A rental firm supplies photo studios with motorised turntables that turn goods step by step in front of a camera. It needs a compact single-axis product photography robot. One job puts a 1,000 mm plate or a mannequin on it; the next hangs it overhead and turns goods on up to eight hanger bars. Crews load it into vans daily, knock its plugs, lose loose parts and work in lint and dust at up to 40 °C.

It must take the firm's existing plates (one central M8 screw) and bars (30 mm square aluminium profile with an 8 mm slot). It needs LAN, DMX, camera trigger in and out, two 5 V USB sockets for line lasers, and a connection for an external stop button. Electrical equipment follows IEC 60204-1.

The maker is a small machine builder with machining, sheet-metal and assembly shops. Local suppliers offer castings, mouldings, printed parts, extrusions, heat treatment, coating, rubber goods, springs and electronics.

| Item | Target or limit |
|---|---|
| Volume | 100 a year |
| Payload, standing or hung | 130 kg |
| Load on any one bar | 160 N, 500 mm from the axis |
| Rotation | endless, both ways |
| Top speed | 133°/s |
| Peak torque, low speed | 98 Nm |
| Position error after reversing | 0.1° at most |
| Stop contact opens | load halted and motor power off within 2 s |
| Size without plate or bars | 400 × 420 × 270 mm high at most |
| Mass | 25 kg at most |
| Mains | 115 to 230 V, 200 W, C14 inlet |
| Cost to make | €2,500 at most |

The designer's answer:

**What the load asks of the axis**

Two cases size the drive. With 130 kg spread over the plate, the inertia is 130 × 0.5² / 2 = 16.25 kg m². With the same mass at the bars' ends it is 130 × 0.5² = 32.5 kg m². Full speed is 2.32 rad/s, so stopping in 1 s takes 38 Nm for the plate and 75 Nm for the bars. I want everyday stops within a continuous rating of 40 Nm, with the 98 Nm peak in reserve.

The structure sees 1,280 N along the axis, up or down, and 160 × 0.5 = 80 Nm of tilt from one loaded bar. Four neighbouring bars loaded, with the others empty, add up to 209 Nm.

**Getting 98 Nm into a low box**

A direct-drive torque motor would be the cleanest answer, but one of this size would take too much of the €2,500. A NEMA 34 stepper 114 mm long gives about 8.5 Nm, so it needs at least 11.5:1. One belt stage from a 32 mm pulley would need a 370 mm wheel, which leaves at most 25 mm a side for walls and handles. An upright motor with a planetary reducer is too tall: 39 mm under the box, 132 mm of motor and encoder, some 60 mm of gearing and 54 mm from lid to flange make 285 mm, against 270.

So the motor lies down and drives a worm reducer with a hollow output shaft. An ordinary worm box has 10 arcminutes of play or more, which is over 0.1°. I buy a low-backlash servo unit, size 50, set to 3 arcminutes, or 0.05°. Its supplier rates it at 75 Nm, with 130 Nm peak.

The motor is a NEMA 34 closed-loop stepper of 8.5 Nm. At a crawl, 7.6 Nm × 25 × 0.55 starting efficiency gives 104 Nm. For 40 Nm it needs 2.2 Nm at 73%. Full speed is 555 rpm at the motor. The efficiencies are class figures, to be tested.

The reducer's own taper rollers carry the spindle, at 4 kN axially and 300 Nm of tilt. They cover 1,280 N on the axis, or half of it with 209 Nm, so I save a slewing ring and its machined seats.

Reducer and motor together are 272 mm long, with the output near one end. Centring the axis would make the box at least 434 mm long. I put it 80 mm off centre instead, which leaves it only 60 mm inside the nearest feet. One loaded bar beyond them tips with 160 × 0.44 = 70 Nm, while the robot's own weight resists with about 216 N × 0.14 m = 30 Nm. Off-centre loads therefore need the base bolted down through the four M8 foot nuts.

**A box that carries the drive at both ends**

A cast housing needs a pattern and fixtures, which 100 a year repay badly. A bolted box of 5 mm plate would add about 6 kg to an estimated 22 and overrun the 25 kg by 3. I fold the walls from 2 mm S355 in two L-shaped shells with 20 mm inward flanges, weld them into a ring and powder coat it. The base is 3 mm S355, zinc plated; the lid is 3 mm S235, powder coated. All are laser-cut.

The reducer stands on a turned 6061 ring, 18 mm high, which makes room for the spindle's locknut. A turned 6061 housing on top holds a dust seal and takes six M8 bolts from the lid. Base and lid lie 139 mm apart, so 209 Nm of tilt becomes a couple of about 1,500 N in the planes of the two plates, where they are stiff. A shim of 0.2 to 0.8 mm takes up the height error under the lid.

The spindle is C45, turned, with a ground 30 mm shank. At 98 Nm its 8 mm key carries 98 / 0.015 = 6.5 kN. A locknut clamps the hollow shaft against a shoulder, so the key's play does not show.

**Plate above, bars below**

The plate is centred in the flange's 8 mm hole and drawn onto a 3 mm rubber pad by its M8 screw. Bars go under the flange, so both can be served without changing the head.

Loose slot nuts would be lost in a week. Each of the eight arms instead keeps its own tongue, 11 × 5 mm, in 42CrMo4. Three turns of an M6 screw let a spring push it 3 mm clear of the flange; the bar's 2.2 mm lips slide in, and the screw clamps them. A dowel keeps the tongue pointing outward. The 4 mm hex key for these screws parks in a sheath in the wall, held by a magnet.

The flange is the piece most at risk. At the tongue's screw hole the moment is 160 × 0.435 = 70 Nm. With hole, counterbore and spring pocket taken out, the 30 × 8 mm arm keeps a section modulus of about 200 mm³, so it sees 350 MPa. S355 has no margin there. Twelve millimetres of it would more than halve the stress, but weigh over half a kilogram more. I use 8 mm quenched wear plate of 450 HB, which yields near 1,200 MPa. It is laser-cut, then milled in the crotches and holes. Local peaks may reach 780 MPa by my estimate, so the first flange gets a proof load.

A 2 mm disc backs the bars from the other side, 30.2 mm from the flange. Two ring nuts on the spindle's M45 thread run it up to them; they need a hook spanner.

**Power, stop and wiring**

Nothing electric turns, so there is no slip ring and rotation is endless. An optical sensor on the lid sees a bright flag under the disc once a turn.

Mains passes the fused inlet, a two-pole switch and a filter to a 48 V, 150 W supply. Torque of 98 Nm at full speed would be 227 W, so peak torque is for low speed only. If the controller kept inertia times speed under 40 N m s, 40 Nm would make every stop in 1 s, but 130 kg at the bars' ends could turn at only 70°/s. So it allows 76 N m s, which covers 32.5 × 2.32, and stretches everyday stops to as much as 1.9 s to stay within 40 Nm. Run-ups take longer still, to stay within the supply's 150 W.

When the stop loop opens, the controller ramps down in 1 s. A separate timer drops two relays after 1.5 s ± 4%. A brake chopper burns what the motor returns, at most ½ × 32.5 × 2.32², or about 88 J. Each earth lug has its own stud and nut, so removing one never loosens another. Live and neutral are tied together near their ends.

A filtered 80 mm fan blows in at one end, and air leaves through slots with mesh behind them at the other. Two steel guards stand 26 mm out beside the signal plugs, and a ledge shields the mains plug.

**Assembly and service**

Filter, relays and chopper go on the base. The fitted shell is lowered over them and screwed from below. The complete drive then drops through the top opening, which is 280 mm long for its 272. Driver and controller follow on their own folded brackets, then the lid. The drive's bolts are tightened last, after the lid has centred it. Ring nuts, disc, flange and pad go on top. The filter mat changes from outside; the drive comes out whole. The lid lifts 150 mm before its two leads must be unplugged.

**Check against the brief**

- Volume: suits laser, folding and turning; no patterns or moulds.
- Payload, 130 kg both ways: within the bearings' rating with its centre on the axis; how far off it may lie is to be tested, and the structure is to be proof loaded.
- Bar load: 350 MPa at the arm's weakest section and an estimated 780 at local peaks, against 1,200; to be proof loaded.
- Endless rotation: met both ways, as no cable or end stop limits the spindle.
- Speed: 133°/s calculated, with the load spread over the plate or at the bars' ends; to be tested. At the bars' ends an everyday stop takes 32.5 × 2.32 / 40 = 1.9 s; the 1 s stop takes 75 Nm, to be tested at full speed.
- Peak torque: 104 Nm calculated against 98, but not shown, as the starting efficiency is a class figure; to be tested. Below 52% it needs a stronger motor.
- Position: 0.05° from the reducer; to be tested on the whole machine.
- Stop: 1 s ramp, power off by 1.56 s plus the relays' release; to be tested.
- Size: met, at 342 × 365 × 235 mm over the turning tongues, the handles and the pad, against 400 × 420 × 270.
- Mass: estimated at 22 kg; to be weighed.
- Mains: the supply takes 85 to 264 V, which covers 115 to 230; 150 W at about 88% draws 170 W, within 200 W; inlet met, with the fuse that suits the voltage.
- Connections: all fitted. With a bridge in the stop plug the robot would run with no button wired, so the plug comes open and nothing turns until one is.
- Plates and bars: both fit. The plate is driven by friction on the pad; its grip is to be tested.
- Dust and 40 °C: to be tested with a loaded filter.
- Vans, knocks and lost parts: the tongues stay on the robot, and the hex key parks in its wall. The hook spanner, and the feet when the base is bolted down, have no holder in the model yet; the USB and stop plugs have no guard. Both must be added before release. Van shocks are to be tested.
- IEC 60204-1: earthing laid out for it; to be tested.
- Cost: not costed; bought parts and shop hours have to be priced against €2,500 before release. The bought reducer with its own bearings and the folded box serve it.

Three weak spots can't stay. There is no brake, and the worm does not lock itself, so a load can coast after a power cut. The motor needs a spring-applied brake of 75 / 25 = 3 Nm, which makes drive and box longer. The top opening has only 8 mm to spare, so walls, feet and wiring have to be laid out anew round it. Overhead, one clamped tongue keeps each bar from sliding out, with no second catch. Each arm needs a second, captive catch that holds the firm's bars as they are, even if the tongue lets go. What it can grip on a plain profile, with no hole or shoulder, has to be worked out. And off-centre loads need bolting down. For standing jobs a removable frame must move the tipping edges out to the plate's rim, 500 mm from the axis; it takes from the 3 kg left, as do the brake and the longer box, and overruns 400 × 420 mm, which the buyer would have to allow.

The model that follows has none of these three. Brake, catches and frame all hold up its release, as do the missing holders and plug guards.

design.py (build123d, millimetres) builds the pieces and their assembly, and ends with product, the parts list, where each made piece names the folder of its shop programs. Its other words: bodies: what moves as one, the first standing still; joins: how the copies of a body hold; joints: a tree, each at 0 in the pose drawn; couples: gears, screws, belts and cables; cables: drawn only; order: each copy with the way it comes from, and how far; show: about six seconds of the product at work; in_place: wound, tied or threaded where it sits; carries: the load of its use; yearly: how many are made in a year; spec: the ratings, loads, sizes and flows of such a product; drives: what moves each axis; tools: tool points with their payload; unit: two parts of one bought reducer or screw. Part 1 of 3:

FILE: design.py
"""Single-axis product photography robot: a worm-driven spindle and its controller in a folded steel box."""

import functools
import math

from build123d import *


# ---- Box. Heights are from the floor; x runs from the fan end to the exhaust end; the port side is -y.
LENGTH, WIDTH, HEIGHT = 320, 285, 135
WALL, EDGE_R, PLATE = 2, 5, 3
EDGE_BREAK = 0.3  # round lid and base and in the tabs' slots, on both faces
RIM = 20  # inward flanges of the shell
CORNER = EDGE_R + 1  # relief at each corner, closed by welding
BASE_TOP = 39
BASE_UNDER = BASE_TOP - PLATE
SHELL_TOP = BASE_TOP + HEIGHT
GASKET, GASKET_GAP = 1.5, 1  # foam, free and fitted
LID_UNDER = SHELL_TOP + GASKET_GAP
LID_TOP = LID_UNDER + PLATE
END, SIDE = LENGTH / 2, WIDTH / 2
PLATE_X, PLATE_Y = END - EDGE_R, SIDE - EDGE_R
SEAM_X, SEAM_STEP, SEAM_GAP = -125, 7, 0.6
SEAM_LOW, SEAM_RAMP, SEAM_HIGH, SEAM_R = 58, 4, 148, 2
BACK_SEAM_X, BACK_SEAM_GAP = 122, 0.1  # welded and ground flush
LID_EDGE, LID_HOLE = 10, 5  # lid screws, from the walls; their holes leave play for the welded shell
LID_SCREWS = ([(x, LID_EDGE - SIDE) for x in (-132, *range(-116, 133, 62))] + [(x, SIDE - LID_EDGE) for x in (-132, -58, 14, 44, 132)]
              + [(s * (END - LID_EDGE), y) for s in (-1, 1) for y in (-114, -47.5, 47.5, 114)])
LID_M6_SCREWS, LID_M6_LOBE = [(-41, 128), (29, 128)], 10  # the flange is widened round their nuts
BASE_EDGE = 13
# The outer base screws stand close to the feet, whose threads carry the robot when it hangs
BASE_SCREWS = [(x, s * (SIDE - BASE_EDGE)) for s in (-1, 1) for x in (-115, 0, 115)] + [(s * (END - BASE_EDGE), y) for s in (-1, 1) for y in (-102, -34, 34, 102)]
BASE_TABS, BASE_TAB_W, BASE_TAB_OUT, BASE_TAB_SLOT = 6, 18, 11, (11, 5)
FEET = [(sx * 140, sy * 124) for sx in (-1, 1) for sy in (-1, 1)]
FOOT_D, FOOT_H, FOOT_HEX, FOOT_STUD_TOP, FOOT_NOTCH_R = 50, 18.5, 22.5, 53, 10

# ---- Port side: (x, height)
HANDLE_AT, HANDLE_PITCH, HANDLE_OUT, HANDLE_SEAT = (-18, 150.5), 117, 40, 7
HANDLE_RECESS = (51, 18, 16)  # round each screw: from the middle, between the cheeks, and its floor's height
HANDLE_SCREWS = [(HANDLE_AT[0] + s * HANDLE_PITCH / 2, HANDLE_AT[1]) for s in (-1, 1)]
MAINS_X = -112
SWITCH_AT, SWITCH_CUT = (MAINS_X, 125), (22.2, 30.2)
INLET_AT, INLET_CUT, INLET_PITCH = (MAINS_X, 77), (31, 27.5), 36  # IEC 60320 C14 with fuse drawer
INLET_SCREWS = [(MAINS_X, INLET_AT[1] + s * INLET_PITCH / 2) for s in (-1, 1)]
INLET_PINS = {"E": (-7, 0), "L": (-3, -7), "N": (-3, 7)}  # IEC 60320: seen from outside with earth on top, live is on the left
LEDGE_AT, LEDGE_W, LEDGE_OUT, LEDGE_TAB = (MAINS_X, 104), 34, 24, 18
HEX_AT, HEX_FLATS, HEX_LEGS, HEX_R, HEX_SLOT = (-143, 157), 4, (74, 33), 6, (11, 7)  # the key for the tongues' screws
MAGNET_AT, MAGNET_D, MAGNET_H = (HEX_AT[0], 131), 16, 5
HOLDER_PITCH = 14
HOLDER_SCREWS = [(HEX_AT[0] + s * HOLDER_PITCH / 2, HEX_AT[1]) for s in (-1, 1)]
HOLDER_HEAD, HOLDER_STEM, HOLDER_BORE = (22, 20), (12, 69), (5.5, 64.5)  # across and along
SUPPLY_AT, SUPPLY_PITCH = (21, 77.5), 78
SUPPLY_SCREWS = [(SUPPLY_AT[0] + s * SUPPLY_PITCH / 2, SUPPLY_AT[1]) for s in (-1, 1)]
JACK_X, JACK_H, JACK_DEPTH, JACK_PLAY = 119.5, 12.6, 18, 0.8
JACKS = {"out": (131.3, 11.2, 4), "in": (110.2, 13.2, 6), "lan": (87.7, 15.3, 8), "dmx": (64, 15.3, 8)}  # height, width, contacts
JACK_SCREWS = [(JACK_X, 121.3), (JACK_X, 75.8)]
LAMP_AT, LAMP_D = (JACK_X, 145), 6.5
GUARDS = [(99, 97), (138, 97)]
GUARD_H, GUARD_OUT, GUARD_R, GUARD_SLOT, GUARD_SLOTS = 78, 26, 8, (54, 3.5), (14, 21)
GUARD_TAB, GUARD_TAB_PITCH, TAB_DEPTH, TAB_PLAY = 20, 50, 4, 0.4

# ---- Fan end and exhaust end: (to the right as seen from outside, height)
FAN_AT, FAN_SIZE, FAN_DEPTH, FAN_PITCH, FAN_BORE = (49, 108), 80, 20, 71.5, 76
FAN_FLANGE = 4
FAN_HOLES = [(su * FAN_PITCH / 2, sv * FAN_PITCH / 2) for su in (-1, 1) for sv in (-1, 1)]
FILTER_SIZE, FILTER_DEPTH, FILTER_GUARD, MAT = 86, 11, 4, 5
CONVERTER_AT, CONVERTER_PITCH = (-57, 108), 72
CONVERTER_SCREWS = [(CONVERTER_AT[0], CONVERTER_AT[1] + s * CONVERTER_PITCH / 2) for s in (-1, 1)]
USB_AT, USB_BEZEL, USB_THREAD, USB_DEPTH = [(-105, 151), (-105, 121)], 25, 20, 21
VENT_Z, VENT_SLOTS, VENT_PITCH, VENT_W, VENT_H, VENT_ANGLE, VENT_WING = 107, 21, 6.8, 3, 27, 60, 47
VENT_SCREWS = [(su * 74.5, sv * 39.5) for su in (-1, 1) for sv in (-1, 1)]
MESH_SIZE, MESH_T, MESH_PITCH, MESH_OPEN = (178, 100), 0.5, 3, 2.2

# ---- Back wall: the stop socket, a pluggable terminal of 5.08 pitch
STOP_AT, STOP_CUT, STOP_SCREW_PITCH = (-20, 70), (12, 17), 22
STOP_SCREWS = [(STOP_AT[0] + s * STOP_SCREW_PITCH / 2, STOP_AT[1]) for s in (-1, 1)]
STOP_PITCH, STOP_FLANGE, STOP_BODY, STOP_TAB_L = 5.08, (30, 20, 4), (13, 11, 12), 6
STOP_NOSE, STOP_PLUG, STOP_ENTRY = (10.2, 7, 8.3), (10.2, 15, 9.9), (3, 3, 6)  # wide, high and long
STOP_LATCH = (0.4, 6, 6.5)  # a bead's height and length, and how deep it lies

# ---- Spindle and what it carries
AXIS_X = -80
ARMS, ARM_ANGLE = 8, -102
FLANGE_TOP, FLANGE_T = 232, 8
FLANGE_UNDER = FLANGE_TOP - FLANGE_T
ARM_W, HEAD_IN, HEAD_OUT, HOOK_TIP, HOOK_SIDE, MOUTH, BOSS_R, CROTCH_R = 30, 86, 92, 81, 23, 12, 12, 5
ARM_SCREW_R, ARM_PIN_R, ARM_BORE, SINK = 65, 85, 13.5, 2
CENTRE_SCREW_R, CENTRE_BORE = 15, 15
DRIVE_PIN_R, DRIVE_PIN_IN, PIN_DEPTH = 14, 5, 16
DRIVE_SLOT_L, DRIVE_SLOT_W, DRIVE_SLOT_DEPTH = 7, 6.02, 5.5  # radial slots in the flange, 6 F7 wide, for dowels ISO 2338 6 m6
SPIGOT_D, SPIGOT_H, SPIGOT_ROOM = 14, 2, 0.5  # centres the flange on the spindle
BAR_SIZE, BAR_PLAY, BAR_REACH = 30, 0.2, 500  # hanger bars: 30 x 30 profile with slot 8 (Bosch Rexroth, Misumi HFS6), lips 2 to 2.2 thick, slot 9 deep
TONGUE_W, TONGUE_T, TONGUE_IN, TONGUE_OUT, TONGUE_R = 11, 5, 45, 100, 2
TONGUE_EDGE, TONGUE_SINK = 1, 6.6  # lead-ins for the bar and the dowel
LIFT_WIRE, LIFT_D, LIFT_COILS, LIFT_FREE, LIFT_FITTED, LIFT_POCKET = 0.5, 7.2, 3, 10, 4, 7.5  # the spring that opens a tongue
PAD_D, PAD_BORE, PAD_T = 100, 50, 3
DISC_D, DISC_T, DISC_HOLE, DISC_HOLE_R, DISC_NOTCH = 190, 2, 9, 62, 3
DISC_UNDER = FLANGE_UNDER - BAR_SIZE - BAR_PLAY - DISC_T
RING_D, RING_H, RING_CONE, RING_HOLE, RING_HOLE_DEPTH = 64, 9.5, (7, 2.5), 4, 5
TOP_THREAD, LOW_THREAD, FINE_PITCH, RELIEF_W, RELIEF_DEPTH = 45, 30, 1.5, 3, 1.2
SLOT_W, SLOT_DEPTH = 10, 2.5  # keyway along the top thread, for the disc
FLAG_SIZE, FLAG_T = (12, 8), 0.5
INDEX_R, INDEX_THREAD, INDEX_SCREW = 90, 16, (25, 60)
INDEX_STUD = (-INDEX_SCREW[0], INDEX_SCREW[1])
INDEX_OUTLINE = [(-36, 50), (34, 50), (34, 66), (20, 76), (20, 106), (-20, 106), (-20, 76), (-36, 70)]
PLUG_AT, PLUG_D, SPARE_SCREW = (AXIS_X, -99), 9.5, (AXIS_X, -63)
LID_BOLT_R, LID_EARTH, CLIP_BOLT = 45, (-20, -52), (26, 15)


def ring_of(radius, count, start=0):
    return [(radius * math.cos(a), radius * math.sin(a)) for a in (math.radians(start + k * 360 / count) for k in range(count))]


LID_BOLTS = ring_of(LID_BOLT_R, 6)
CENTRE_SCREWS = ring_of(CENTRE_SCREW_R, 3, 60)
DRIVE_PIN_ANGLES = (120, 240)  # between the screws
DRIVE_PINS = [ring_of(DRIVE_PIN_R, 1, angle)[0] for angle in DRIVE_PIN_ANGLES]

# ---- Worm reducer, size 50, and the spindle in its hollow shaft
RATIO, WORM_Y, WORM_Z = 25, 50, 100
CASE_R, CASE_H, BARREL_BACK, BARREL_H, BELL_D, COVER_T = 50, 86, 77, 62, 52, 5
CASE_UNDER, CASE_TOP = WORM_Z - CASE_H / 2, WORM_Z + CASE_H / 2
CASE_BOLTS, PILOT_D, PILOT_H, FIT_PLAY = ring_of(42.5, 6, 30), 70, 3, 0.02  # the same on both faces; the pilots are h8
HUB_BORE, HUB_D, HUB_L, HUB_EDGE = 30, 45, 94, 1.5
HUB_UNDER, HUB_TOP = WORM_Z - HUB_L / 2, WORM_Z + HUB_L / 2
WHEEL_D, WHEEL_W, WORM_PD = 86, 20, 18
INPUT_FACE, INPUT_FLANGE = 85, 12  # for a NEMA 34 motor; from the spindle's axis
CLAMP_D, CLAMP_FROM, CLAMP_TO, CLAMP_SLIT, CLAMP_SCREW = 34, 58, 80, 1.5, (4, 11, 66)  # the hub on the worm; its screw's seat
KEY_W, KEY_H, KEY_L, KEY_SEAT, KEY_WAY = 8, 7, 50, 4, 3.3  # DIN 6885
LOCKNUT_D, LOCKNUT_H, SPINDLE_FOOT, THREAD_FROM = 45, 9, 42, 181.5
LAND_D, LAND_RAMP, SEAL_D, SEAL_W = 48, 2.5, 62, 7  # the seal's lip clears the thread above its land
SHIM, LEAD_IN = 0.5, 0.5
FOOT_RING_H, HOUSING_H = CASE_UNDER - BASE_TOP, LID_UNDER - SHIM - CASE_TOP
HOUSING_R, HOUSING_SINK, HOUSING_BORE, SHAFT_HOLE, SEAL_FLOOR_T = 53, 9.5, 14, 54, 4

# ---- Motor
MOTOR_X, MOTOR_SIZE, MOTOR_L, ENCODER_L = AXIS_X + INPUT_FACE, 86, 114, 18
MOTOR_FLANGE, MOTOR_RELIEF, ENCODER_SIZE = 12, 15, 56
MOTOR_PITCH, MOTOR_PILOT, MOTOR_PILOT_H, MOTOR_SHAFT, MOTOR_SHAFT_L, MOTOR_KEY = 69.6, 73, 2, 14, 32, (5, 2, 25)  # NEMA 34; the key's width, rise and length
MOTOR_HOLES = [(su * MOTOR_PITCH / 2, sv * MOTOR_PITCH / 2) for su in (-1, 1) for sv in (-1, 1)]

# ---- Electrics
BEND_R = 2
DRIVER_AT, DRIVER_SIZE, DRIVER_PITCH = (-72, 90), (118, 76, 34), 112
BRACKET_Y, BRACKET_L, BRACKET_FOOT_L, BRACKET_FOOT_Y, BRACKET_TOP = 102, 126, 100, 121, 132
BRACKET_SCREWS = [(DRIVER_AT[0] + s * 36, 114) for s in (-1, 1)]
DRIVER_SCREWS = [(DRIVER_AT[0] + s * DRIVER_PITCH / 2, DRIVER_AT[1]) for s in (-1, 1)]
BOARD_AT, BOARD_SIZE, BOARD_T, BOARD_R, BOARD_HOLE, STANDOFF = (-90, 104), (100, 110), 1.6, 2, 3.2, 8
BOARD_FACE = JACK_X + JACK_H / 2
BOARD_UNDER = BOARD_FACE + BOARD_T
BOARD_HOLES = [(u, v) for u in (-44, 20) for v in (-48, 48)]
BOARD_FRONT = SIDE + BOARD_AT[0]  # the wall's outer face, on the board
JACK_PEGS, PEG_HOLE = {4: (7.95, 7.5), 6: (7.93, 10.16), 8: (7.68, 11.43)}, 3.2  # by contacts: behind the mouth, apart
BLOCK_PINS = [(BOARD_FRONT - 6, height - BOARD_AT[1]) for _, height in JACK_SCREWS]
# No plug fits another's header but the two lasers', which are wired alike.
PLUGS = {"power": (-30, -48, "VH", 2), "driver": (-37, 36, "XH", 6), "index": (-42, 24, "XH", 3), "motor heat": (-43, -12, "PH", 2), "series relay": (-41, -22.5, "XH", 4),
         "power relay": (-40, -30, "XH", 5), "stop": (-43, -38.5, "PH", 4), "laser 1": (-43, 12, "XH", 2), "laser 2": (-43, 0, "XH", 2), "fan": (-28, 48, "KK", 3)}  # on the board, series and pins
PLUG_SERIES = {"XH": (2.5, 4.9, 5.7, 10), "VH": (3.96, 3.9, 8.5, 16.5), "PH": (2, 3.9, 4.5, 8), "KK": (2.54, 2.6, 5.8, 14)}  # pitch, length beyond the pins, depth, mated height
TRAY_X, TRAY_Y, TRAY_TOP, TRAY_FOOT, TRAY_WINDOW = BOARD_UNDER + STANDOFF, (-116, -40), 158, 20, (44, 72)
TRAY_SCREWS, TRAY_HOLE = [(123, -100), (123, -56)], 5.5  # the tray is set to the jacks' cut-outs
SUPPLY_SIZE, SUPPLY_CORNER, SUPPLY_POLES, SUPPLY_POLE_PITCH = (159, 97, 30), (-97, -32), ("L", "N", "E", "-1", "-2", "+1", "+2"), 9.5
MAINS_FILTER_AT, MAINS_FILTER_PITCH = (-45, -86), 58
RELAY_AT, RELAY_SIZE, RELAY_PITCH = (40, -84), (48, 32, 36), 60
CHOPPER_AT, CHOPPER_SIZE, CHOPPER_PITCH = (45, -24), (72, 44, 28), 84
SERIES_AT, SERIES_SIZE, SERIES_PITCH = (93, -92), (28, 22, 36), 42
RESISTOR_AT, RESISTOR_SIZE, RESISTOR_PITCH = (-17, -14), (30, 16, 14), 42
UNIT_STUDS = ([(x + s * pitch / 2, y) for (x, y), pitch in ((MAINS_FILTER_AT, MAINS_FILTER_PITCH), (RELAY_AT, RELAY_PITCH), (CHOPPER_AT, CHOPPER_PITCH)) for s in (-1, 1)]
              + [(x, y + s * pitch / 2) for (x, y), pitch in ((SERIES_AT, SERIES_PITCH), (RESISTOR_AT, RESISTOR_PITCH)) for s in (-1, 1)])
# Each protective conductor has a stud, a toothed washer and a nut of its own (IEC 60204-1): where it leads, the stud's place and the lug's turn
BASE_EARTHS = {"inlet": ((-116, -96), 90), "supply": ((-101, -96), 0), "shell": ((-130, -84), -90)}
SHELL_EARTHS = {"base": ((-104, -131), 120), "48 V": ((-90, -131), 90), "lid": ((-40, -131), 45)}
BASE_STUDS, SHELL_STUDS = [at for at, _ in BASE_EARTHS.values()] + UNIT_STUDS, [at for at, _ in SHELL_EARTHS.values()]
EAR_T, LID_TAB, LUG_T, LUG_L, TAB_L, BARREL_D, BARREL_L, BARREL_Z = 1, 0, 0.8, 16, 30, 4.4, 7, 2.4
SADDLE_WINDOW, SADDLE_WALL = (18, 6), 1.2
SADDLES = {"reducer": ((-46, 66, WORM_Z + BARREL_H / 2), 90), "fan": ((-12, -56, BASE_TOP), 90), "12 V": ((20, 22, BASE_TOP), 90), "stop": ((110, 30, BASE_TOP), 0)}  # place and turn
CLIP_T, CLIP_REACH, CLIP_BORE, CLIP_TURN = 1, 13, 3.2, 45
MAINS_WIRE, TIE_W, TIE_T, TIE_HEAD = 2.5, 2.5, 1, 4.5
TIES = {"inlet": ((-112, -92, 100), (0, 0, 1), (1, 0, 0)), "switch": ((-106, -90, 131), (1, 1, -0.5), (-1, 1, 0)),
        "filter": ((-38, -85, 90), (1, 0, -0.6), (0, 1, 0)), "supply": ((-67, -103, 81), (-0.5, -1, -0.1), (-1, 0.5, 0))}  # place, the wires' way, and from N toward L
MOTOR_SENSOR_AT = (80, WORM_Y - MOTOR_SIZE / 2, WORM_Z)

# ---- Fasteners
PITCH = {3: 0.5, 4: 0.7, 5: 0.8, 6: 1, 8: 1.25}
CLEAR = {3: 3.4, 4: 4.5, 5: 5.5, 6: 6.6, 8: 9}
SOCKET = {3: 2, 4: 2.5, 5: 3, 6: 4, 8: 5}
BUTTON_HEAD = {3: (5.7, 1.65), 4: (7.6, 2.2), 5: (9.5, 2.75), 6: (10.5, 3.3), 8: (14, 4.4)}
CAP_HEAD = {5: (8.5, 4), 6: (10, 5), 8: (13, 6)}
SUNK_HEAD = {3: 6.72, 4: 8.96}
NUT = {3: (5.5, 2.4), 4: (7, 3.2), 6: (10, 5.2), 8: (13, 6.8)}
WASHER = {4: (4.3, 9, 0.8), 6: (6.4, 12, 1.6), 8: (8.4, 16, 1.6)}
CLINCH = {4: (5.4, 7.9, 2), 5: (6.4, 8.7, 2), 6: (8.7, 11, 4)}  # hole, body, height
WELD_NUT_HOLE, WELD_NUT_FLATS, WELD_NUT_H = 10.5, 14, 5.6  # DIN 929 M8
TOOTH_WASHER = {4: (4.3, 8, 0.5), 6: (6.4, 11, 0.7)}  # DIN 6797
STANDOFF_D, DRILL_POINT, DOWEL_GRIP = {3: 4.2, 4: 7.1}, 140, 0.02
SPACER = {4: 8, 6: 12}  # DIN 988 rings that keep a screw from crushing a gasket
TAP_DEPTH = {"case": 17, "lid": 15.5, "flange": 16.5, "plate": 20, "holder": 7.5}

ON = (Align.CENTER, Align.CENTER, Align.MIN)
UNDER = (Align.CENTER, Align.CENTER, Align.MAX)
CUT = Mode.SUBTRACT
PORT = Plane((0, -SIDE, 0), x_dir=(1, 0, 0), z_dir=(0, -1, 0))
BACK = Plane((0, SIDE, 0), x_dir=(-1, 0, 0), z_dir=(0, 1, 0))
FAN_END = Plane((-END, 0, 0), x_dir=(0, -1, 0), z_dir=(-1, 0, 0))
EXHAUST = Plane((END, 0, 0), x_dir=(0, 1, 0), z_dir=(1, 0, 0))
BOARD = Plane((BOARD_UNDER, *BOARD_AT), x_dir=(0, -1, 0), z_dir=(-1, 0, 0))


# ---------------------------------------------------------------- Sketches that many pieces share

def polygon(points, plane=Plane.XY):
    return plane * Face(Wire.make_polygon([(u, v, 0) for u, v in points]))


def half_section(points, zero=0):
    """(radius, height) points as a face to revolve about Z."""
    return polygon([(r, z - zero) for r, z in points], Plane.XZ)


def tube_section(bore, outside, low, high, edge=0.0):
    a, b = bore / 2, outside / 2
    if not edge:
        return half_section([(a, low), (b, low), (b, high), (a, high)])
    return half_section([(a + edge, low), (b - edge, low), (b, low + edge), (b, high - edge), (b - edge, high), (a + edge, high), (a, high - edge), (a, low + edge)])


def point_length(d):
    return d / 2 / math.tan(math.radians(DRILL_POINT / 2))


def drilled_depth(d, depth):
    return depth + 2.5 * PITCH[d]


@functools.cache
def blind_hole(d, depth, core, core_depth):
    """A tapped or reamed hole with its drilling below, from z = 0 downward."""
    with BuildPart() as hole:
        revolve(half_section([(0, 0), (d / 2, 0), (d / 2, -depth), (core / 2, -depth), (core / 2, -core_depth), (0, -core_depth - point_length(core))]), Axis.Z)
    return hole.part


def tap_drill(d):
    return round(d - PITCH[d] + 0.01, 1)


def tapped(d, depth):
    return blind_hole(d, depth, tap_drill(d), drilled_depth(d, depth))


def vent_slots():
    """Both ends of each slanted outlet slot; the outer two on each side run on as wings."""
    run = 1 / math.tan(math.radians(VENT_ANGLE))
    for k in range(VENT_SLOTS):
        u = (k - VENT_SLOTS // 2) * VENT_PITCH
        top, low = max(VENT_H / 2, (u - VENT_WING) / run), min(-VENT_H / 2, (u + VENT_WING) / run)
        yield (u - top * run, top), (u - low * run, low)


# ---------------------------------------------------------------- Box

@functools.cache
def wall_ring():
    """The four walls with their rounded edges and inward flanges."""
    with BuildPart() as room:
        with Locations((0, 0, BASE_TOP + WALL)):
            Box(LENGTH - 2 * WALL, WIDTH - 2 * WALL, HEIGHT - 2 * WALL, align=ON)
        fillet(room.edges(), EDGE_R - WALL)
    with BuildPart() as ring:
        with Locations((0, 0, BASE_TOP)):
            Box(LENGTH, WIDTH, HEIGHT, align=ON)
        fillet(ring.edges(), EDGE_R)
        add(room.part, mode=CUT)
        Box(LENGTH - 2 * RIM, WIDTH - 2 * RIM, SHELL_TOP, align=ON, mode=CUT)
        for sx in (-1, 1):
            for sy in (-1, 1):
                with Locations(*[(sx * END, sy * SIDE, z) for z in (BASE_TOP, SHELL_TOP)]):
                    Box(2 * CORNER, 2 * CORNER, 2 * CORNER, mode=CUT)
                with Locations(*[(sx * (END - RIM + CORNER), sy * (SIDE - RIM + CORNER), z) for z in (BASE_TOP, SHELL_TOP)]):
                    Box(1.5 * RIM, SEAM_GAP, 2 * WALL + 1, rotation=(0, 0, 45 * sx * sy), mode=CUT)  # mitres
        with Locations(*[(x, y, BASE_TOP) for x, y in FEET]):
            Cylinder(FOOT_NOTCH_R, 2 * WALL + 1, mode=CUT)
        with Locations(*[(x, y, SHELL_TOP) for x, y in LID_SCREWS]):
            Cylinder(STANDOFF_D[4] / 2, 2 * WALL + 1, mode=CUT)
        with Locations(*[(x, y, BASE_TOP) for x, y in BASE_SCREWS]):
            Cylinder(CLINCH[4][0] / 2, 2 * WALL + 1, mode=CUT)
        with BuildSketch(PORT.offset(1)):
            with BuildLine():
                FilletPolyline((SEAM_X, 0), (SEAM_X, SEAM_LOW), (SEAM_X - SEAM_STEP, SEAM_LOW + SEAM_RAMP), (SEAM_X - SEAM_STEP, SEAM_HIGH), (SEAM_X, SEAM_HIGH), (SEAM_X, LID_TOP), radius=SEAM_R)
                offset(amount=SEAM_GAP / 2, kind=Kind.INTERSECTION)
            make_face()
        extrude(amount=-RIM - 2, mode=CUT)
        with Locations((BACK_SEAM_X, SIDE, 0)):
            Box(BACK_SEAM_GAP, 2 * RIM + 2, LID_TOP, align=ON, mode=CUT)
    return ring.part.solids().sort_by(Axis.X)


def make_port_shell():
    """Port wall and exhaust wall, folded from one blank."""
    with BuildPart() as shell:
        add(wall_ring()[1])
        with BuildSketch(PORT):
            with Locations(SWITCH_AT):
                Rectangle(*SWITCH_CUT)
            with Locations(INLET_AT):
                RectangleRounded(*INLET_CUT, 2)
            with Locations(*INLET_SCREWS):
                Circle(CLEAR[3] / 2)
            with Locations(*JACK_SCREWS):
                Circle((3 + JACK_PLAY) / 2)
            with Locations(*HANDLE_SCREWS):
                Circle(WELD_NUT_HOLE / 2)
            with Locations(LAMP_AT):
                Circle((LAMP_D + JACK_PLAY) / 2)
            for height, width, _ in JACKS.values():
                with Locations((JACK_X, height)):
                    Rectangle(JACK_H + JACK_PLAY, width + JACK_PLAY)
            with Locations(*GUARDS):
                with GridLocations(0, GUARD_TAB_PITCH, 1, 2):
                    Rectangle(WALL + TAB_PLAY, GUARD_TAB + TAB_PLAY)
            with Locations(LEDGE_AT):
                Rectangle(LEDGE_TAB + TAB_PLAY, PLATE + TAB_PLAY)
        extrude(amount=-WALL, mode=CUT)
        with Locations(*[PORT * Pos(*p) for p in SUPPLY_SCREWS]):
            CounterSinkHole(CLEAR[3] / 2, SUNK_HEAD[3] / 2, WALL, 90)
        with BuildSketch(EXHAUST):
            with Locations(*USB_AT):
                Circle(USB_THREAD / 2 + 0.2)
            with Locations((0, VENT_Z)):
                with Locations(*VENT_SCREWS):
                    Circle(CLEAR[4] / 2)
                for top, low in vent_slots():
                    SlotCenterPoint(((top[0] + low[0]) / 2, (top[1] + low[1]) / 2), top, VENT_W)
        extrude(amount=-WALL, mode=CUT)
        with Locations(*[(x, y, SHELL_TOP) for x, y in SHELL_STUDS]):
            Hole(2, WALL)  # earth studs
    return shell.part


def make_fan_shell():
    """Fan wall and back wall, folded from one blank; its short return carries the hex key."""
    with BuildPart() as shell:
        add(wall_ring()[0])
        with BuildSketch(Plane.XY.offset(SHELL_TOP)):
            with Locations(*[(x, y - LID_M6_LOBE) for x, y in LID_M6_SCREWS]):
                RectangleRounded(2 * LID_M6_LOBE, LID_M6_LOBE, 3, align=(Align.CENTER, Align.MIN))
        extrude(amount=-WALL)
        with BuildSketch(FAN_END):
            with Locations(FAN_AT):
                Circle(FAN_BORE / 2)
                with Locations(*FAN_HOLES):
                    Circle(CLEAR[4] / 2)
        extrude(amount=-WALL, mode=CUT)
        with BuildSketch(PORT):
            with Locations(MAGNET_AT):
                Circle(CLEAR[3] / 2)
            with Locations((HEX_AT[0], HEX_AT[1] - (HEX_SLOT[0] - HEX_SLOT[1]) / 2)):
                SlotOverall(*HEX_SLOT, rotation=90)
        extrude(amount=-WALL, mode=CUT)
        with BuildSketch(BACK):  # for the stop socket
            with Locations(STOP_AT):
                RectangleRounded(*STOP_CUT, 1)
            with Locations(*STOP_SCREWS):
                Circle(CLEAR[3] / 2)
        extrude(amount=-WALL, mode=CUT)
        with Locations(*[PORT * Pos(*p) for p in HOLDER_SCREWS], *[FAN_END * Pos(*p) for p in CONVERTER_SCREWS]):
            CounterSinkHole(CLEAR[3] / 2, SUNK_HEAD[3] / 2, WALL, 90)
        with Locations(*[BACK * Pos(-x, z) for x, z in HANDLE_SCREWS]):
            Hole(WELD_NUT_HOLE / 2, WALL)
        with Locations(*[(x, y, SHELL_TOP) for x, y in LID_M6_SCREWS]):
            Hole(CLINCH[6][0] / 2, WALL)
    return shell.part


def make_ball_corner():
    """Closes the relief between three bends."""
    with BuildPart() as corner:
        Box(2 * (CORNER + 1), 2 * (CORNER + 1), 2 * (CORNER + 1))
        fillet(corner.edges(), EDGE_R)
        offset(amount=-WALL, mode=CUT)
        with Locations((1, 1, 1)):
            Box(CORNER, CORNER, CORNER, align=Align.MIN, mode=Mode.INTERSECT)
    return corner.part


def make_lid():
    with BuildPart() as lid:
        with BuildSketch():
            RectangleRounded(2 * PLATE_X, 2 * PLATE_Y, 1)
            for places, d in ((LID_SCREWS, LID_HOLE), ([*LID_M6_SCREWS, LID_EARTH], CLEAR[6]), ([CLIP_BOLT, SPARE_SCREW], CLEAR[8]), ([PLUG_AT], PLUG_D)):
                with Locations(*places):
                    Circle(d / 2, mode=CUT)
            with Locations((AXIS_X, 0)):
                for places, d in (([(0, 0)], LAND_D + 3), (LID_BOLTS, CLEAR[8]), ([(0, INDEX_R)], INDEX_THREAD + 8), ([INDEX_SCREW], CLINCH[5][0]), ([INDEX_STUD], CLEAR[4])):
                    with Locations(*places):
                        Circle(d / 2, mode=CUT)
        extrude(amount=PLATE)
    return lid.part


def make_base():
    with BuildPart() as base:
        with BuildSketch() as plan:
            Rectangle(2 * PLATE_X, 2 * PLATE_Y)
            with Locations((0, -PLATE_Y - BASE_TAB_OUT / 2)):
                with GridLocations((2 * PLATE_X - BASE_TAB_W) / (BASE_TABS - 1), 0, BASE_TABS, 1) as tabs:
                    Rectangle(BASE_TAB_W, BASE_TAB_OUT)
            fillet([v for v in plan.vertices() if abs(v.X) < PLATE_X or abs(v.Y + PLATE_Y) > 1], 2)
            with Locations(*tabs.locations):
                SlotOverall(*BASE_TAB_SLOT, mode=CUT)
            for places, d in ((FEET, WELD_NUT_HOLE), ([(AXIS_X + x, y) for x, y in CASE_BOLTS], CLEAR[8]), (BASE_STUDS, 4), (TRAY_SCREWS, TRAY_HOLE)):
                with Locations(*places):
                    Circle(d / 2, mode=CUT)
        extrude(amount=PLATE)
        with Locations(*[Pos(*p) * Rot(180, 0, 0) for p in BASE_SCREWS + BRACKET_SCREWS]):
            CounterSinkHole(CLEAR[4] / 2, SUNK_HEAD[4] / 2, PLATE, 90)
    return base.part


def make_lid_gasket():
    """One closed ring; the lid's standoffs stand outside it."""
    with BuildPart() as gasket:
        with BuildSketch():
            RectangleRounded(2 * PLATE_X - 1, 2 * PLATE_Y - 1, 2)
            RectangleRounded(LENGTH - 2 * RIM, WIDTH - 2 * RIM, 2, mode=CUT)
            with Locations(*LID_M6_SCREWS):
                Circle(SPACER[6] / 2, mode=CUT)
            for x, y in LID_SCREWS:
                outward = (math.copysign(LID_EDGE, x), 0) if abs(x) == END - LID_EDGE else (0, math.copysign(LID_EDGE, y))
                SlotCenterPoint((x + outward[0], y + outward[1]), (x, y), STANDOFF_D[4] + 1, mode=CUT)
        extrude(amount=GASKET)
    return gasket.part


def make_lid_shim():
    """Picked from 0.2 to 0.8 thick, so that the lid lies on the seal housing and on its standoffs alike."""
    with BuildPart() as shim:
        with BuildSketch():
            Circle(HOUSING_R)
            Circle(SHAFT_HOLE / 2, mode=CUT)
            with Locations(*LID_BOLTS):
                Circle(CLEAR[8] / 2, mode=CUT)
        extrude(amount=SHIM)
    return shim.part


def make_port_guard():
    """Stands out from the wall along +y and keeps knocks off the plugs; the slots take cable ties."""
    with BuildPart() as guard:
        with BuildSketch() as plan:
            Rectangle(GUARD_H, GUARD_OUT, align=(Align.CENTER, Align.MIN))
            fillet(plan.vertices().group_by(Axis.Y)[-1], GUARD_R)
            with GridLocations(GUARD_TAB_PITCH, 0, 2, 1):
                Rectangle(GUARD_TAB, TAB_DEPTH, align=(Align.CENTER, Align.MAX))
            with Locations(*[(0, out) for out in GUARD_SLOTS]):
                SlotOverall(*GUARD_SLOT, mode=CUT)
        extrude(amount=WALL)
    return guard.part


def make_inlet_ledge():
    with BuildPart() as ledge:
        with BuildSketch() as plan:
            Rectangle(LEDGE_W, LEDGE_OUT, align=(Align.CENTER, Align.MIN))
            fillet(plan.vertices().group_by(Axis.Y)[-1], 6)
            Rectangle(LEDGE_TAB, TAB_DEPTH, align=(Align.CENTER, Align.MAX))
        extrude(amount=PLATE)
    return ledge.part


def make_mesh_frame():
    """Clamps the wire mesh behind the outlet."""
    with BuildPart() as frame:
        with BuildSketch() as plan:
            RectangleRounded(*MESH_SIZE, 4)
            Rectangle(MESH_SIZE[0] - 14, MESH_SIZE[1] - 40, mode=CUT)
            Rectangle(MESH_SIZE[0] - 50, MESH_SIZE[1] - 14, mode=CUT)
            fillet(plan.face().inner_wires()[0].vertices(), 3)
            with Locations(*VENT_SCREWS):
                Circle(CLINCH[4][0] / 2, mode=CUT)
        extrude(amount=WALL)
    return frame.part


def make_fan_gasket():
    with BuildPart() as gasket:
        with BuildSketch():
            RectangleRounded(FAN_SIZE + 4, FAN_SIZE + 4, 4)
            Circle(FAN_BORE / 2, mode=CUT)
            with Locations(*FAN_HOLES):
                Circle(SPACER[4] / 2, mode=CUT)
        extrude(amount=GASKET)
    return gasket.part


def make_filter_mat():
    with BuildPart() as mat:
        with BuildSketch():
            RectangleRounded(FAN_SIZE + 2, FAN_SIZE + 2, 4)
        extrude(amount=MAT)
    return mat.part


HOLDER_PROFILE = [(HOLDER_HEAD[0] / 2, 0), (HOLDER_HEAD[0] / 2, -HOLDER_HEAD[1]), (HOLDER_STEM[0] / 2, -HOLDER_HEAD[1]), (HOLDER_STEM[0] / 2, 1 - HOLDER_STEM[1]), (HOLDER_STEM[0] / 2 - 1, -HOLDER_STEM[1])]


def make_key_holder():
    """Blind sheath behind the wall: it keeps the hex key off the wiring and dust out of the box."""
    bore, depth = HOLDER_BORE
    with BuildPart() as holder:
        revolve(half_section([(bore / 2, 0), *HOLDER_PROFILE, (0, -HOLDER_STEM[1]), (0, -depth - point_length(bore)), (bore / 2, -depth)]), Axis.Z)
        with GridLocations(HOLDER_PITCH, 0, 2, 1):
            add(tapped(3, TAP_DEPTH["holder"]), mode=CUT)
    return holder.part


def make_index_plate():
    """Lies on the lid and holds the index sensor under the rim of the disc."""
    with BuildPart() as plate:
        with BuildSketch() as plan:
            Polygon(*INDEX_OUTLINE, align=None)
            fillet(plan.vertices(), 4)
            for place, d in (((0, INDEX_R), INDEX_THREAD + 0.4), (INDEX_SCREW, CLEAR[5]), (INDEX_STUD, 4)):
                with Locations(place):
                    Circle(d / 2, mode=CUT)
        extrude(amount=WALL)
    return plate.part


# ---------------------------------------------------------------- Brackets

def folded(path, thickness, radius, plane):
    """The section of a folded strip: path is its middle line."""
    with BuildSketch(plane) as section:
        with BuildLine():
            FilletPolyline(*path, radius=radius + thickness / 2)
        trace(line_width=thickness)
    return section.sketch


def make_driver_bracket():
    """Angle that stands free on the base. Its web's inner face is y = 0, the driver's middle x = 0."""
    top = BRACKET_TOP - BASE_TOP
    with BuildPart() as bracket:
        extrude(folded([(BRACKET_FOOT_Y - BRACKET_Y, WALL / 2), (WALL / 2, WALL / 2), (WALL / 2, top)], WALL, BEND_R, Plane.YZ), BRACKET_L / 2, both=True)
        with BuildSketch(Plane.XZ):
            Rectangle(BRACKET_FOOT_L, top, align=(Align.CENTER, Align.MIN))
            with Locations((0, top)):
                RectangleRounded(BRACKET_L, top - 10, 4, align=(Align.CENTER, Align.MAX))
            with Locations(*[(x - DRIVER_AT[0], z - BASE_TOP) for x, z in DRIVER_SCREWS]):
                Circle(CLINCH[4][0] / 2, mode=CUT)
        extrude(amount=-SIDE, mode=Mode.INTERSECT)
        with Locations(*[(x - DRIVER_AT[0], y - BRACKET_Y, WALL) for x, y in BRACKET_SCREWS]):
            Hole(CLINCH[4][0] / 2, WALL)
    return bracket.part


def make_board_tray():
    """Angle that holds the controller upright. Its far face is x = 0, the board's middle y = 0."""
    (y0, y1), top = (y - BOARD_AT[0] for y in TRAY_Y), TRAY_TOP - BASE_TOP
    with BuildPart() as tray:
        extrude(folded([(-TRAY_FOOT, WALL / 2), (-WALL / 2, WALL / 2), (-WALL / 2, top)], WALL, BEND_R, Plane.XZ), y1, both=True)
        with BuildSketch(Plane.YZ) as face:
            Polygon((y0, 0), (y1, 0), (y1, top), (y0, top), align=None)
            fillet(face.vertices().group_by(Axis.Y)[-1], 4)
            with Locations(((y0 + y1) / 2, BOARD_AT[1] - BASE_TOP)):
                RectangleRounded(*TRAY_WINDOW, 6, mode=CUT)
            with Locations(*[(-u, BOARD_AT[1] + v - BASE_TOP) for u, v in BOARD_HOLES]):
                Circle(STANDOFF_D[3] / 2, mode=CUT)
        extrude(amount=-TRAY_FOOT, mode=Mode.INTERSECT)
        with Locations(*[(x - TRAY_X, y - BOARD_AT[0], WALL) for x, y in TRAY_SCREWS]):
            Hole(CLINCH[4][0] / 2, WALL)
    return tray.part


def make_controller():
    with BuildPart() as board:
        with BuildSketch():
            RectangleRounded(*BOARD_SIZE, BOARD_R)
            with Locations(*BOARD_HOLES):
                Circle(BOARD_HOLE / 2, mode=CUT)
            for height, _, contacts in JACKS.values():
                with Locations((BOARD_FRONT - JACK_PEGS[contacts][0], height - BOARD_AT[1])):
                    with GridLocations(0, JACK_PEGS[contacts][1], 1, 2):
                        Circle(PEG_HOLE / 2, mode=CUT)
            with Locations(*BLOCK_PINS):
                Circle(0.75, mode=CUT)
            with Locations(PLUGS["power"][:2]):
                with GridLocations(PLUG_SERIES["VH"][0], 0, 2, 1):
                    Circle(0.85, mode=CUT)
        extrude(amount=BOARD_T)
    return board.part


# ---------------------------------------------------------------- Spindle and the reducer's mounts

def make_foot_ring():
    """Stands on the base, takes the reducer's lower pilot and makes room for the locknut."""
    with BuildPart() as ring:
        revolve(tube_section(PILOT_D, 2 * CASE_R, 0, FOOT_RING_H, LEAD_IN), Axis.Z)
        with Locations(*CASE_BOLTS):
            Hole(CLEAR[8] / 2)
    return ring.part


SEAL_SEAT_Z = HOUSING_H - SEAL_W - LEAD_IN
HOUSING_OUTSIDE = [(HOUSING_R - LEAD_IN, 0), (HOUSING_R, LEAD_IN), (HOUSING_R, HOUSING_H - LEAD_IN), (HOUSING_R - LEAD_IN, HOUSING_H)]
HOUSING_REGISTER = [(PILOT_D / 2 + LEAD_IN, 0), (PILOT_D / 2, LEAD_IN), (PILOT_D / 2, SEAL_SEAT_Z - SEAL_FLOOR_T), (SHAFT_HOLE / 2, SEAL_SEAT_Z - SEAL_FLOOR_T)]
HOUSING_SEAT = [(SEAL_D / 2 + LEAD_IN, HOUSING_H), (SEAL_D / 2, HOUSING_H - 2 * LEAD_IN), (SEAL_D / 2, SEAL_SEAT_Z), (SHAFT_HOLE / 2, SEAL_SEAT_Z)]


def make_seal_housing():
    """Sits on the reducer's upper pilot and takes the lid's six bolts. The dust seal is pressed in from above."""
    with BuildPart() as housing:
        revolve(half_section(HOUSING_OUTSIDE + HOUSING_SEAT + HOUSING_REGISTER[::-1]), Axis.Z)
        with Locations(*[(x, y, HOUSING_H) for x, y in CASE_BOLTS]):
            CounterBoreHole(CLEAR[8] / 2, HOUSING_BORE / 2, HOUSING_SINK, HOUSING_H)
        with Locations(*[(x, y, HOUSING_H) for x, y in LID_BOLTS]):
            add(tapped(8, TAP_DEPTH["lid"]), mode=CUT)
    return housing.part


SHANK_R, SPIGOT_R = (HUB_BORE - FIT_PLAY) / 2, (SPIGOT_D - FIT_PLAY) / 2
LOW_RELIEF_Z, TOP_RELIEF_Z = HUB_UNDER + 1 - RELIEF_W, THREAD_FROM - RELIEF_W
SPINDLE_TAIL = [(LOW_THREAD / 2 - RELIEF_DEPTH, SPINDLE_FOOT), (LOW_THREAD / 2, SPINDLE_FOOT + RELIEF_DEPTH), (LOW_THREAD / 2, LOW_RELIEF_Z)]
SPINDLE_SEATS = [(SHANK_R, LOW_RELIEF_Z + RELIEF_W), (SHANK_R, HUB_TOP - 1), (SHANK_R + 1, HUB_TOP), (LAND_D / 2 - LEAD_IN, HUB_TOP), (LAND_D / 2, HUB_TOP + LEAD_IN),
                 (LAND_D / 2, TOP_RELIEF_Z - LAND_RAMP), (TOP_THREAD / 2, TOP_RELIEF_Z)]
SPINDLE_HEAD = [(TOP_THREAD / 2, THREAD_FROM), (TOP_THREAD / 2, FLANGE_UNDER - RELIEF_DEPTH), (TOP_THREAD / 2 - RELIEF_DEPTH, FLANGE_UNDER),
                (SPIGOT_R, FLANGE_UNDER), (SPIGOT_R, FLANGE_UNDER + SPIGOT_H - LEAD_IN), (SPIGOT_R - LEAD_IN, FLANGE_UNDER + SPIGOT_H)]
SPINDLE_L = FLANGE_UNDER - SPINDLE_FOOT  # to the flange's seat
SLOT_END = THREAD_FROM + SLOT_W / 2 + 2  # middle of the keyway's round end
CENTRE_DRILL = (4, 2)  # across, deep


def make_spindle():
    """M30 x 1.5 for the locknut, the shank for the hollow shaft, the seal's land, M45 x 1.5 for the ring nuts. Both keyways face +x.
    The locknut clamps the hollow shaft against the shoulder, so the key has no play to show. The M8 in the middle takes the plate's centre screw."""
    relief = lambda d, z: [(d / 2 - RELIEF_DEPTH, z), (d / 2 - RELIEF_DEPTH, z + RELIEF_W)]
    outside = SPINDLE_TAIL + relief(LOW_THREAD, LOW_RELIEF_Z) + SPINDLE_SEATS + relief(TOP_THREAD, TOP_RELIEF_Z) + SPINDLE_HEAD
    with BuildPart() as spindle:
        revolve(half_section([(0, SPINDLE_FOOT + CENTRE_DRILL[1]), (CENTRE_DRILL[0] / 2, SPINDLE_FOOT), *outside, (0, FLANGE_UNDER + SPIGOT_H)], SPINDLE_FOOT), Axis.Z)
        with BuildSketch(Plane.YZ.offset(HUB_BORE / 2 - KEY_SEAT)):
            with Locations((0, WORM_Z - SPINDLE_FOOT)):
                SlotOverall(KEY_L, KEY_W, rotation=90)
        extrude(amount=KEY_H, mode=CUT)
        with BuildSketch(Plane.YZ.offset(TOP_THREAD / 2 - SLOT_DEPTH)):
            with Locations((0, SPINDLE_L)):
                SlotCenterToCenter(2 * (FLANGE_UNDER - SLOT_END), SLOT_W, rotation=90)
        extrude(amount=SLOT_DEPTH, mode=CUT)
        with Locations((0, 0, SPINDLE_L + SPIGOT_H)):
            add(tapped(8, TAP_DEPTH["plate"]), mode=CUT)
        with Locations((0, 0, SPINDLE_L)):
            with Locations(*DRIVE_PINS):
                add(blind_hole(6 - DOWEL_GRIP, PIN_DEPTH - DRIVE_PIN_IN, 5.8, PIN_DEPTH - DRIVE_PIN_IN + 1), mode=CUT)
            with Locations(*CENTRE_SCREWS):
                add(tapped(8, TAP_DEPTH["flange"]), mode=CUT)
    return spindle.part


# ---------------------------------------------------------------- Flange and disc

def flange_plan(crotch_r):
    """Eight arms with hooked heads, each with the hole for a tongue's dowel; an arm points along +x."""
    half = math.pi / ARMS
    mouth = lambda u: (u, u * math.tan(half) - MOUTH / 2 / math.cos(half))
    side = [(0, ARM_W / 2), (HEAD_IN, ARM_W / 2), (HEAD_IN, HOOK_SIDE), (HOOK_TIP, HOOK_SIDE), mouth(HOOK_TIP), mouth(HEAD_OUT)]
    with BuildSketch() as arm:
        Polygon(*[(u, -v) for u, v in side], *side[::-1], align=None)
        with Locations((ARM_PIN_R, 0)):
            Circle(BOSS_R)
        fillet([v for v in arm.vertices() if abs(v.X - HEAD_OUT) < 0.1 and abs(v.Y) < BOSS_R], 5)
        fillet([v for v in arm.vertices() if v.X > 1 and abs(v.Y) > ARM_W / 2 - 0.1], 1.5)
    with BuildSketch() as plan:
        with PolarLocations(0, ARMS):
            add(arm.sketch)
        fillet([v for v in plan.vertices() if math.hypot(v.X, v.Y) < ARM_SCREW_R], crotch_r)
        with PolarLocations(ARM_PIN_R, ARMS):
            Circle(CLEAR[6] / 2, mode=CUT)
    return plan.sketch


def make_flange():
    """Quenched steel plate, milled smooth in the crotches. A turntable is centred in the middle hole, 8 H7, and drawn onto the pad by an M8 screw.
    The spigot alone centres the flange; the dowels bear on the flanks of radial slots, so they take torque only."""
    with BuildPart() as flange:
        extrude(flange_plan(CROTCH_R), FLANGE_T)
        with Locations((0, 0, FLANGE_T)):
            CounterSinkHole(4, 4.5, FLANGE_T, 90)
            with Locations(*CENTRE_SCREWS):
                CounterBoreHole(CLEAR[8] / 2, CENTRE_BORE / 2, SINK, FLANGE_T)
            with PolarLocations(ARM_SCREW_R, ARMS):
                CounterBoreHole(CLEAR[6] / 2, ARM_BORE / 2, SINK, FLANGE_T)
        with PolarLocations(ARM_SCREW_R, ARMS):
            Cylinder(LIFT_POCKET / 2, LIFT_FITTED, align=ON, mode=CUT)
        Cylinder(SPIGOT_D / 2, SPIGOT_H + SPIGOT_ROOM, align=ON, mode=CUT)
        Cone(SPIGOT_D / 2 + LEAD_IN, SPIGOT_D / 2, LEAD_IN, align=ON, mode=CUT)
        with BuildSketch():
            with Locations(*[Rot(0, 0, angle) * Pos(DRIVE_PIN_R, 0) for angle in DRIVE_PIN_ANGLES]):
                SlotOverall(DRIVE_SLOT_L, DRIVE_SLOT_W)
        extrude(amount=DRIVE_SLOT_DEPTH, mode=CUT)
    return flange.part


def tongue_plan():
    with BuildSketch() as plan:
        with Locations(((TONGUE_IN + TONGUE_OUT) / 2, 0)):
            RectangleRounded(TONGUE_OUT - TONGUE_IN, TONGUE_W, TONGUE_R)
    return plan.sketch

def make_tongue():
    """Slot nut for a hanger bar; the spindle's axis is its origin. Three turns of its screw open it; its dowel, loose in the flange, keeps it pointing outward.
    The nose leads in under the bar's lips, and the lower edges clear the slot's slanted webs."""
    with BuildPart() as tongue:
        extrude(tongue_plan(), TONGUE_T)
        chamfer(tongue.edges().group_by(Axis.Z)[0], TONGUE_EDGE)
        extrude(polygon([(TONGUE_OUT - TONGUE_EDGE, TONGUE_T), (TONGUE_OUT, TONGUE_T), (TONGUE_OUT, TONGUE_T - TONGUE_EDGE)], Plane.XZ), TONGUE_W, both=True, mode=CUT)
        with Locations((ARM_SCREW_R, 0)):
            Hole(3)
        with Locations((ARM_PIN_R, 0, TONGUE_T)):
            CounterSinkHole((6 - DOWEL_GRIP) / 2, TONGUE_SINK / 2, TONGUE_T, 90)
    return tongue.part


def make_tongue_spring():
    """Round the tongue's screw: it lifts the tongue off the flange with 4 N shut and 2 N open."""
    with BuildPart() as spring:
        revolve(tube_section(LIFT_D - 2 * LIFT_WIRE, LIFT_D, 0, LIFT_FITTED), Axis.Z)
    return spring.part


def make_pad():
    with BuildPart() as pad:
        with BuildSketch():
            Circle(PAD_D / 2)
            Circle(PAD_BORE / 2, mode=CUT)
        extrude(amount=PAD_T)
    return pad.part


def make_lower_disc():
    """Backs the hanger bars; the ring nuts run it up to them. Its nose runs in the spindle's keyway; holes and notches lie between the arms."""
    with BuildPart() as disc:
        with BuildSketch():
            Circle(DISC_D / 2)
            Circle(TOP_THREAD / 2 + 0.2, mode=CUT)
            with Locations((TOP_THREAD / 2 - SLOT_DEPTH + 0.3, 0)):
                Rectangle(2 * SLOT_DEPTH, SLOT_W - 0.4, align=(Align.MIN, Align.CENTER))
            with PolarLocations(DISC_HOLE_R, ARMS, 180 / ARMS):
                RectangleRounded(DISC_HOLE, DISC_HOLE, 1, mode=CUT)
            with PolarLocations(DISC_D / 2, ARMS, 180 / ARMS):
                SlotOverall(2 * DISC_NOTCH, DISC_NOTCH, mode=CUT)
        extrude(amount=DISC_T)
    return disc.part


RING_OUTSIDE = [(RING_D / 2 - 0.5, 0), (RING_D / 2, 0.5), (RING_D / 2, RING_H - RING_CONE[1]), (RING_D / 2 - RING_CONE[0], RING_H)]
RING_HOLE_Z = (RING_H - RING_CONE[1]) / 2


def make_ring_nut():
    """M45 x 1.5; two of them clamp the disc between their flat faces."""
    bore = TOP_THREAD / 2
    with BuildPart() as ring:
        revolve(half_section([(bore, 0), *RING_OUTSIDE, (bore, RING_H)]), Axis.Z)
        with Locations(Plane((RING_D / 2, 0, RING_HOLE_Z), z_dir=(1, 0, 0))):
            Hole(RING_HOLE / 2, RING_HOLE_DEPTH)  # for a flat hook spanner, which passes under the disc
    return ring.part


def make_index_flag():
    """Bright tag under the black disc."""
    with BuildPart() as flag:
        with BuildSketch():
            RectangleRounded(*FLAG_SIZE, 1)
        extrude(amount=FLAG_T)
    return flag.part


# ---------------------------------------------------------------- Standard fasteners

def shank(d, length):
    tip = min(0.12 * d, 0.6)
    return [(0, -length), (d / 2 - tip, -length), (d / 2, tip - length)]


def hexagon(across_flats, z):
    with BuildSketch(Plane.XY.offset(z)) as section:
        RegularPolygon(across_flats / 2, 6, major_radius=False)
    return section.sketch


@functools.cache
def make_button_screw(d, length):
    across, high = BUTTON_HEAD[d]
    with BuildPart() as screw:
        with BuildSketch(Plane.XZ):
            with BuildLine():
                Polyline((0.2 * across, high), (0, high), *shank(d, length), (d / 2, 0), (across / 2, 0), (across / 2, 0.15 * high))
                RadiusArc((across / 2, 0.15 * high), (0.2 * across, high), -0.6 * across)
            make_face()
        revolve(axis=Axis.Z)
        extrude(hexagon(SOCKET[d], high), -0.6 * high, mode=CUT)
    return screw.part


@functools.cache
def make_cap_screw(d, length):
    across, key = CAP_HEAD[d]
    with BuildPart() as screw:
        revolve(half_section([*shank(d, length), (d / 2, 0), (across / 2, 0), (across / 2, 0.9 * d), (across / 2 - 0.1 * d, d), (0, d)]), Axis.Z)
        extrude(hexagon(key, d), -0.55 * d, mode=CUT)
    return screw.part


@functools.cache
def make_sunk_screw(d, length):
    with BuildPart() as screw:
        revolve(half_section([*shank(d, length), (d / 2, (d - SUNK_HEAD[d]) / 2), (SUNK_HEAD[d] / 2, 0), (0, 0)]), Axis.Z)
        extrude(hexagon(SOCKET[d], 0), -0.44 * d, mode=CUT)
    return screw.part


@functools.cache
def make_nut(d, across=None, high=None):
    across, high = across or NUT[d][0], high or NUT[d][1]
    edge = 0.06 * across
    with BuildPart() as nut:
        revolve(half_section([(d / 2, 0), (across / 2 - 0.05, 0), (0.6 * across, edge), (0.6 * across, high - edge), (across / 2 - 0.05, high), (d / 2, high)]), Axis.Z)
        extrude(hexagon(across, 0), high, mode=Mode.INTERSECT)
    return nut.part


@functools.cache
def make_nylon_nut():
    with BuildPart() as nut:
        add(make_nut(4))
        revolve(half_section([(2, NUT[4][1]), (3.3, NUT[4][1]), (2.8, 5), (2, 5)]), Axis.Z)
    return nut.part


@functools.cache
def make_ring(bore, outside, high):
    """Washers, shims and standoffs."""
    with BuildPart() as ring:
        revolve(tube_section(bore, outside, 0, high), Axis.Z)
    return ring.part


@functools.cache
def make_clinch_nut(d):
    hole, body, high = CLINCH[d]
    with BuildPart() as nut:
        revolve(half_section([(d / 2, -0.9), (hole / 2, -0.9), (hole / 2, 0), (body / 2, 0), (body / 2, high), (d / 2, high)]), Axis.Z)
    return nut.part


@functools.cache
def make_weld_nut():
    with BuildPart() as nut:
        extrude(hexagon(WELD_NUT_FLATS, 0), WELD_NUT_H)
        Cylinder(WELD_NUT_HOLE / 2 - 0.1, 0.9, align=UNDER)
        Hole(4)
    return nut.part


@functools.cache
def make_tooth_washer(d):
    bore, outside, thick = TOOTH_WASHER[d]
    with BuildPart() as washer:
        with BuildSketch():
            Circle(outside / 2)
            Circle(bore / 2, mode=CUT)
            with PolarLocations(outside / 2, 8):
                Rectangle(1.8, 1, mode=CUT)
        extrude(amount=thick)
    return washer.part


@functools.cache
def make_stud(d, length):
    with BuildPart() as stud:
        revolve(half_section([(0, 0), (d / 2, 0), (d / 2, length - 0.5), (d / 2 - 0.5, length), (0, length)]), Axis.Z)
    return stud.part


@functools.cache
def make_dowel(d, length):
    with BuildPart() as pin:
        Cylinder(d / 2, length, align=ON)
        chamfer(pin.edges().filter_by(GeomType.CIRCLE), 0.6)
    return pin.part


def make_key():
    with BuildPart() as key:
        with BuildSketch():
            SlotOverall(KEY_L, KEY_W)
        extrude(amount=KEY_H)
    return key.part


# ---------------------------------------------------------------- Bought parts of the drive

def worm_section(play):
    """Tail journal, worm, input journal and clamp hub."""
    steps = ((7.5, -46 - play, -22), (WORM_PD / 2, -22, 22), (12.5, 36, CLAMP_FROM), (CLAMP_D / 2, CLAMP_FROM, CLAMP_TO))
    return half_section([(0, steps[0][1]), *[(r + play, z) for r, *ends in steps for z in ends], (0, CLAMP_TO)])


def make_reducer_case():
    """The hollow shaft lies along z, the worm along x. Bearings, seals and the backlash setting are inside and not drawn."""
    along_worm = Plane((0, WORM_Y, 0), x_dir=(0, 0, 1), z_dir=(1, 0, 0))
    with BuildPart() as worm_room:
        revolve(worm_section(0.05), Axis.Z)
        Cylinder(WORM_PD / 2 + 6, 64)
        with Locations((0, 0, INPUT_FACE)):
            Cylinder(CLAMP_D / 2 + 3, INPUT_FACE - CLAMP_FROM + 2, align=UNDER)
            Cylinder(MOTOR_PILOT / 2 + FIT_PLAY, MOTOR_PILOT_H + 1, align=UNDER)
        with Locations(Plane((0, *CLAMP_SCREW[1:]), z_dir=(1, 0, 0))):
            Cylinder(5, BELL_D, align=ON)  # for the key of the clamp's screw
    with BuildPart() as case:
        with Locations((0, BARREL_BACK, 0)):
            Box(2 * CASE_R, BARREL_BACK - 10, BARREL_H, align=(Align.CENTER, Align.MAX, Align.CENTER))
        chamfer(case.edges().filter_by(Axis.X).group_by(Axis.Y)[-1], 1)
        with Locations((0, BARREL_BACK, 0)):
            with Locations(*[(0, 0, z) for z in range(-20, 21, 10)]):
                Box(2 * CASE_R - 16, 12, 6, mode=CUT)  # cooling ribs
        Cylinder(CASE_R, CASE_H)
        Cylinder((PILOT_D - FIT_PLAY) / 2, CASE_H + 2 * PILOT_H)
        with BuildSketch(along_worm.offset(-CASE_R - COVER_T)):
            Circle(BELL_D / 2)
        extrude(amount=CASE_R + COVER_T + INPUT_FACE)
        with BuildSketch(along_worm.offset(INPUT_FACE)) as flange:
            Rectangle(MOTOR_SIZE, MOTOR_SIZE)
            chamfer(flange.vertices(), 3)
            with Locations(*MOTOR_HOLES):
                Circle(3, mode=CUT)
        extrude(amount=-INPUT_FLANGE)
        Cylinder(WHEEL_D / 2 + 2, WHEEL_W + 4, mode=CUT)
        Cylinder(PILOT_D / 2, 2.5 * WHEEL_W, mode=CUT)
        Hole(HUB_D / 2 + 0.05)
        with Locations(along_worm):
            add(worm_room.part, mode=CUT)
        with Locations(Pos(0, 0, CASE_H / 2), Pos(0, 0, -CASE_H / 2) * Rot(180, 0, 0)):
            with Locations(*CASE_BOLTS):
                Hole(4, TAP_DEPTH["case"])
    return case.part


def make_reducer_wheel():
    """Throated wheel on the hollow shaft; its teeth are not drawn."""
    with BuildPart() as wheel:
        Cylinder(WHEEL_D / 2, WHEEL_W)
        Torus(WORM_Y, WORM_PD / 2 + 0.3, mode=CUT)
        Cylinder(HUB_D / 2, HUB_L)
        with Locations(Pos(0, 0, HUB_L / 2), Pos(0, 0, -HUB_L / 2) * Rot(180, 0, 0)):
            CounterSinkHole(HUB_BORE / 2, HUB_BORE / 2 + HUB_EDGE, HUB_L / 2, 90)
        Box(HUB_BORE / 2 + KEY_WAY, KEY_W, HUB_L, align=(Align.MIN, Align.CENTER, Align.CENTER), mode=CUT)
    return wheel.part
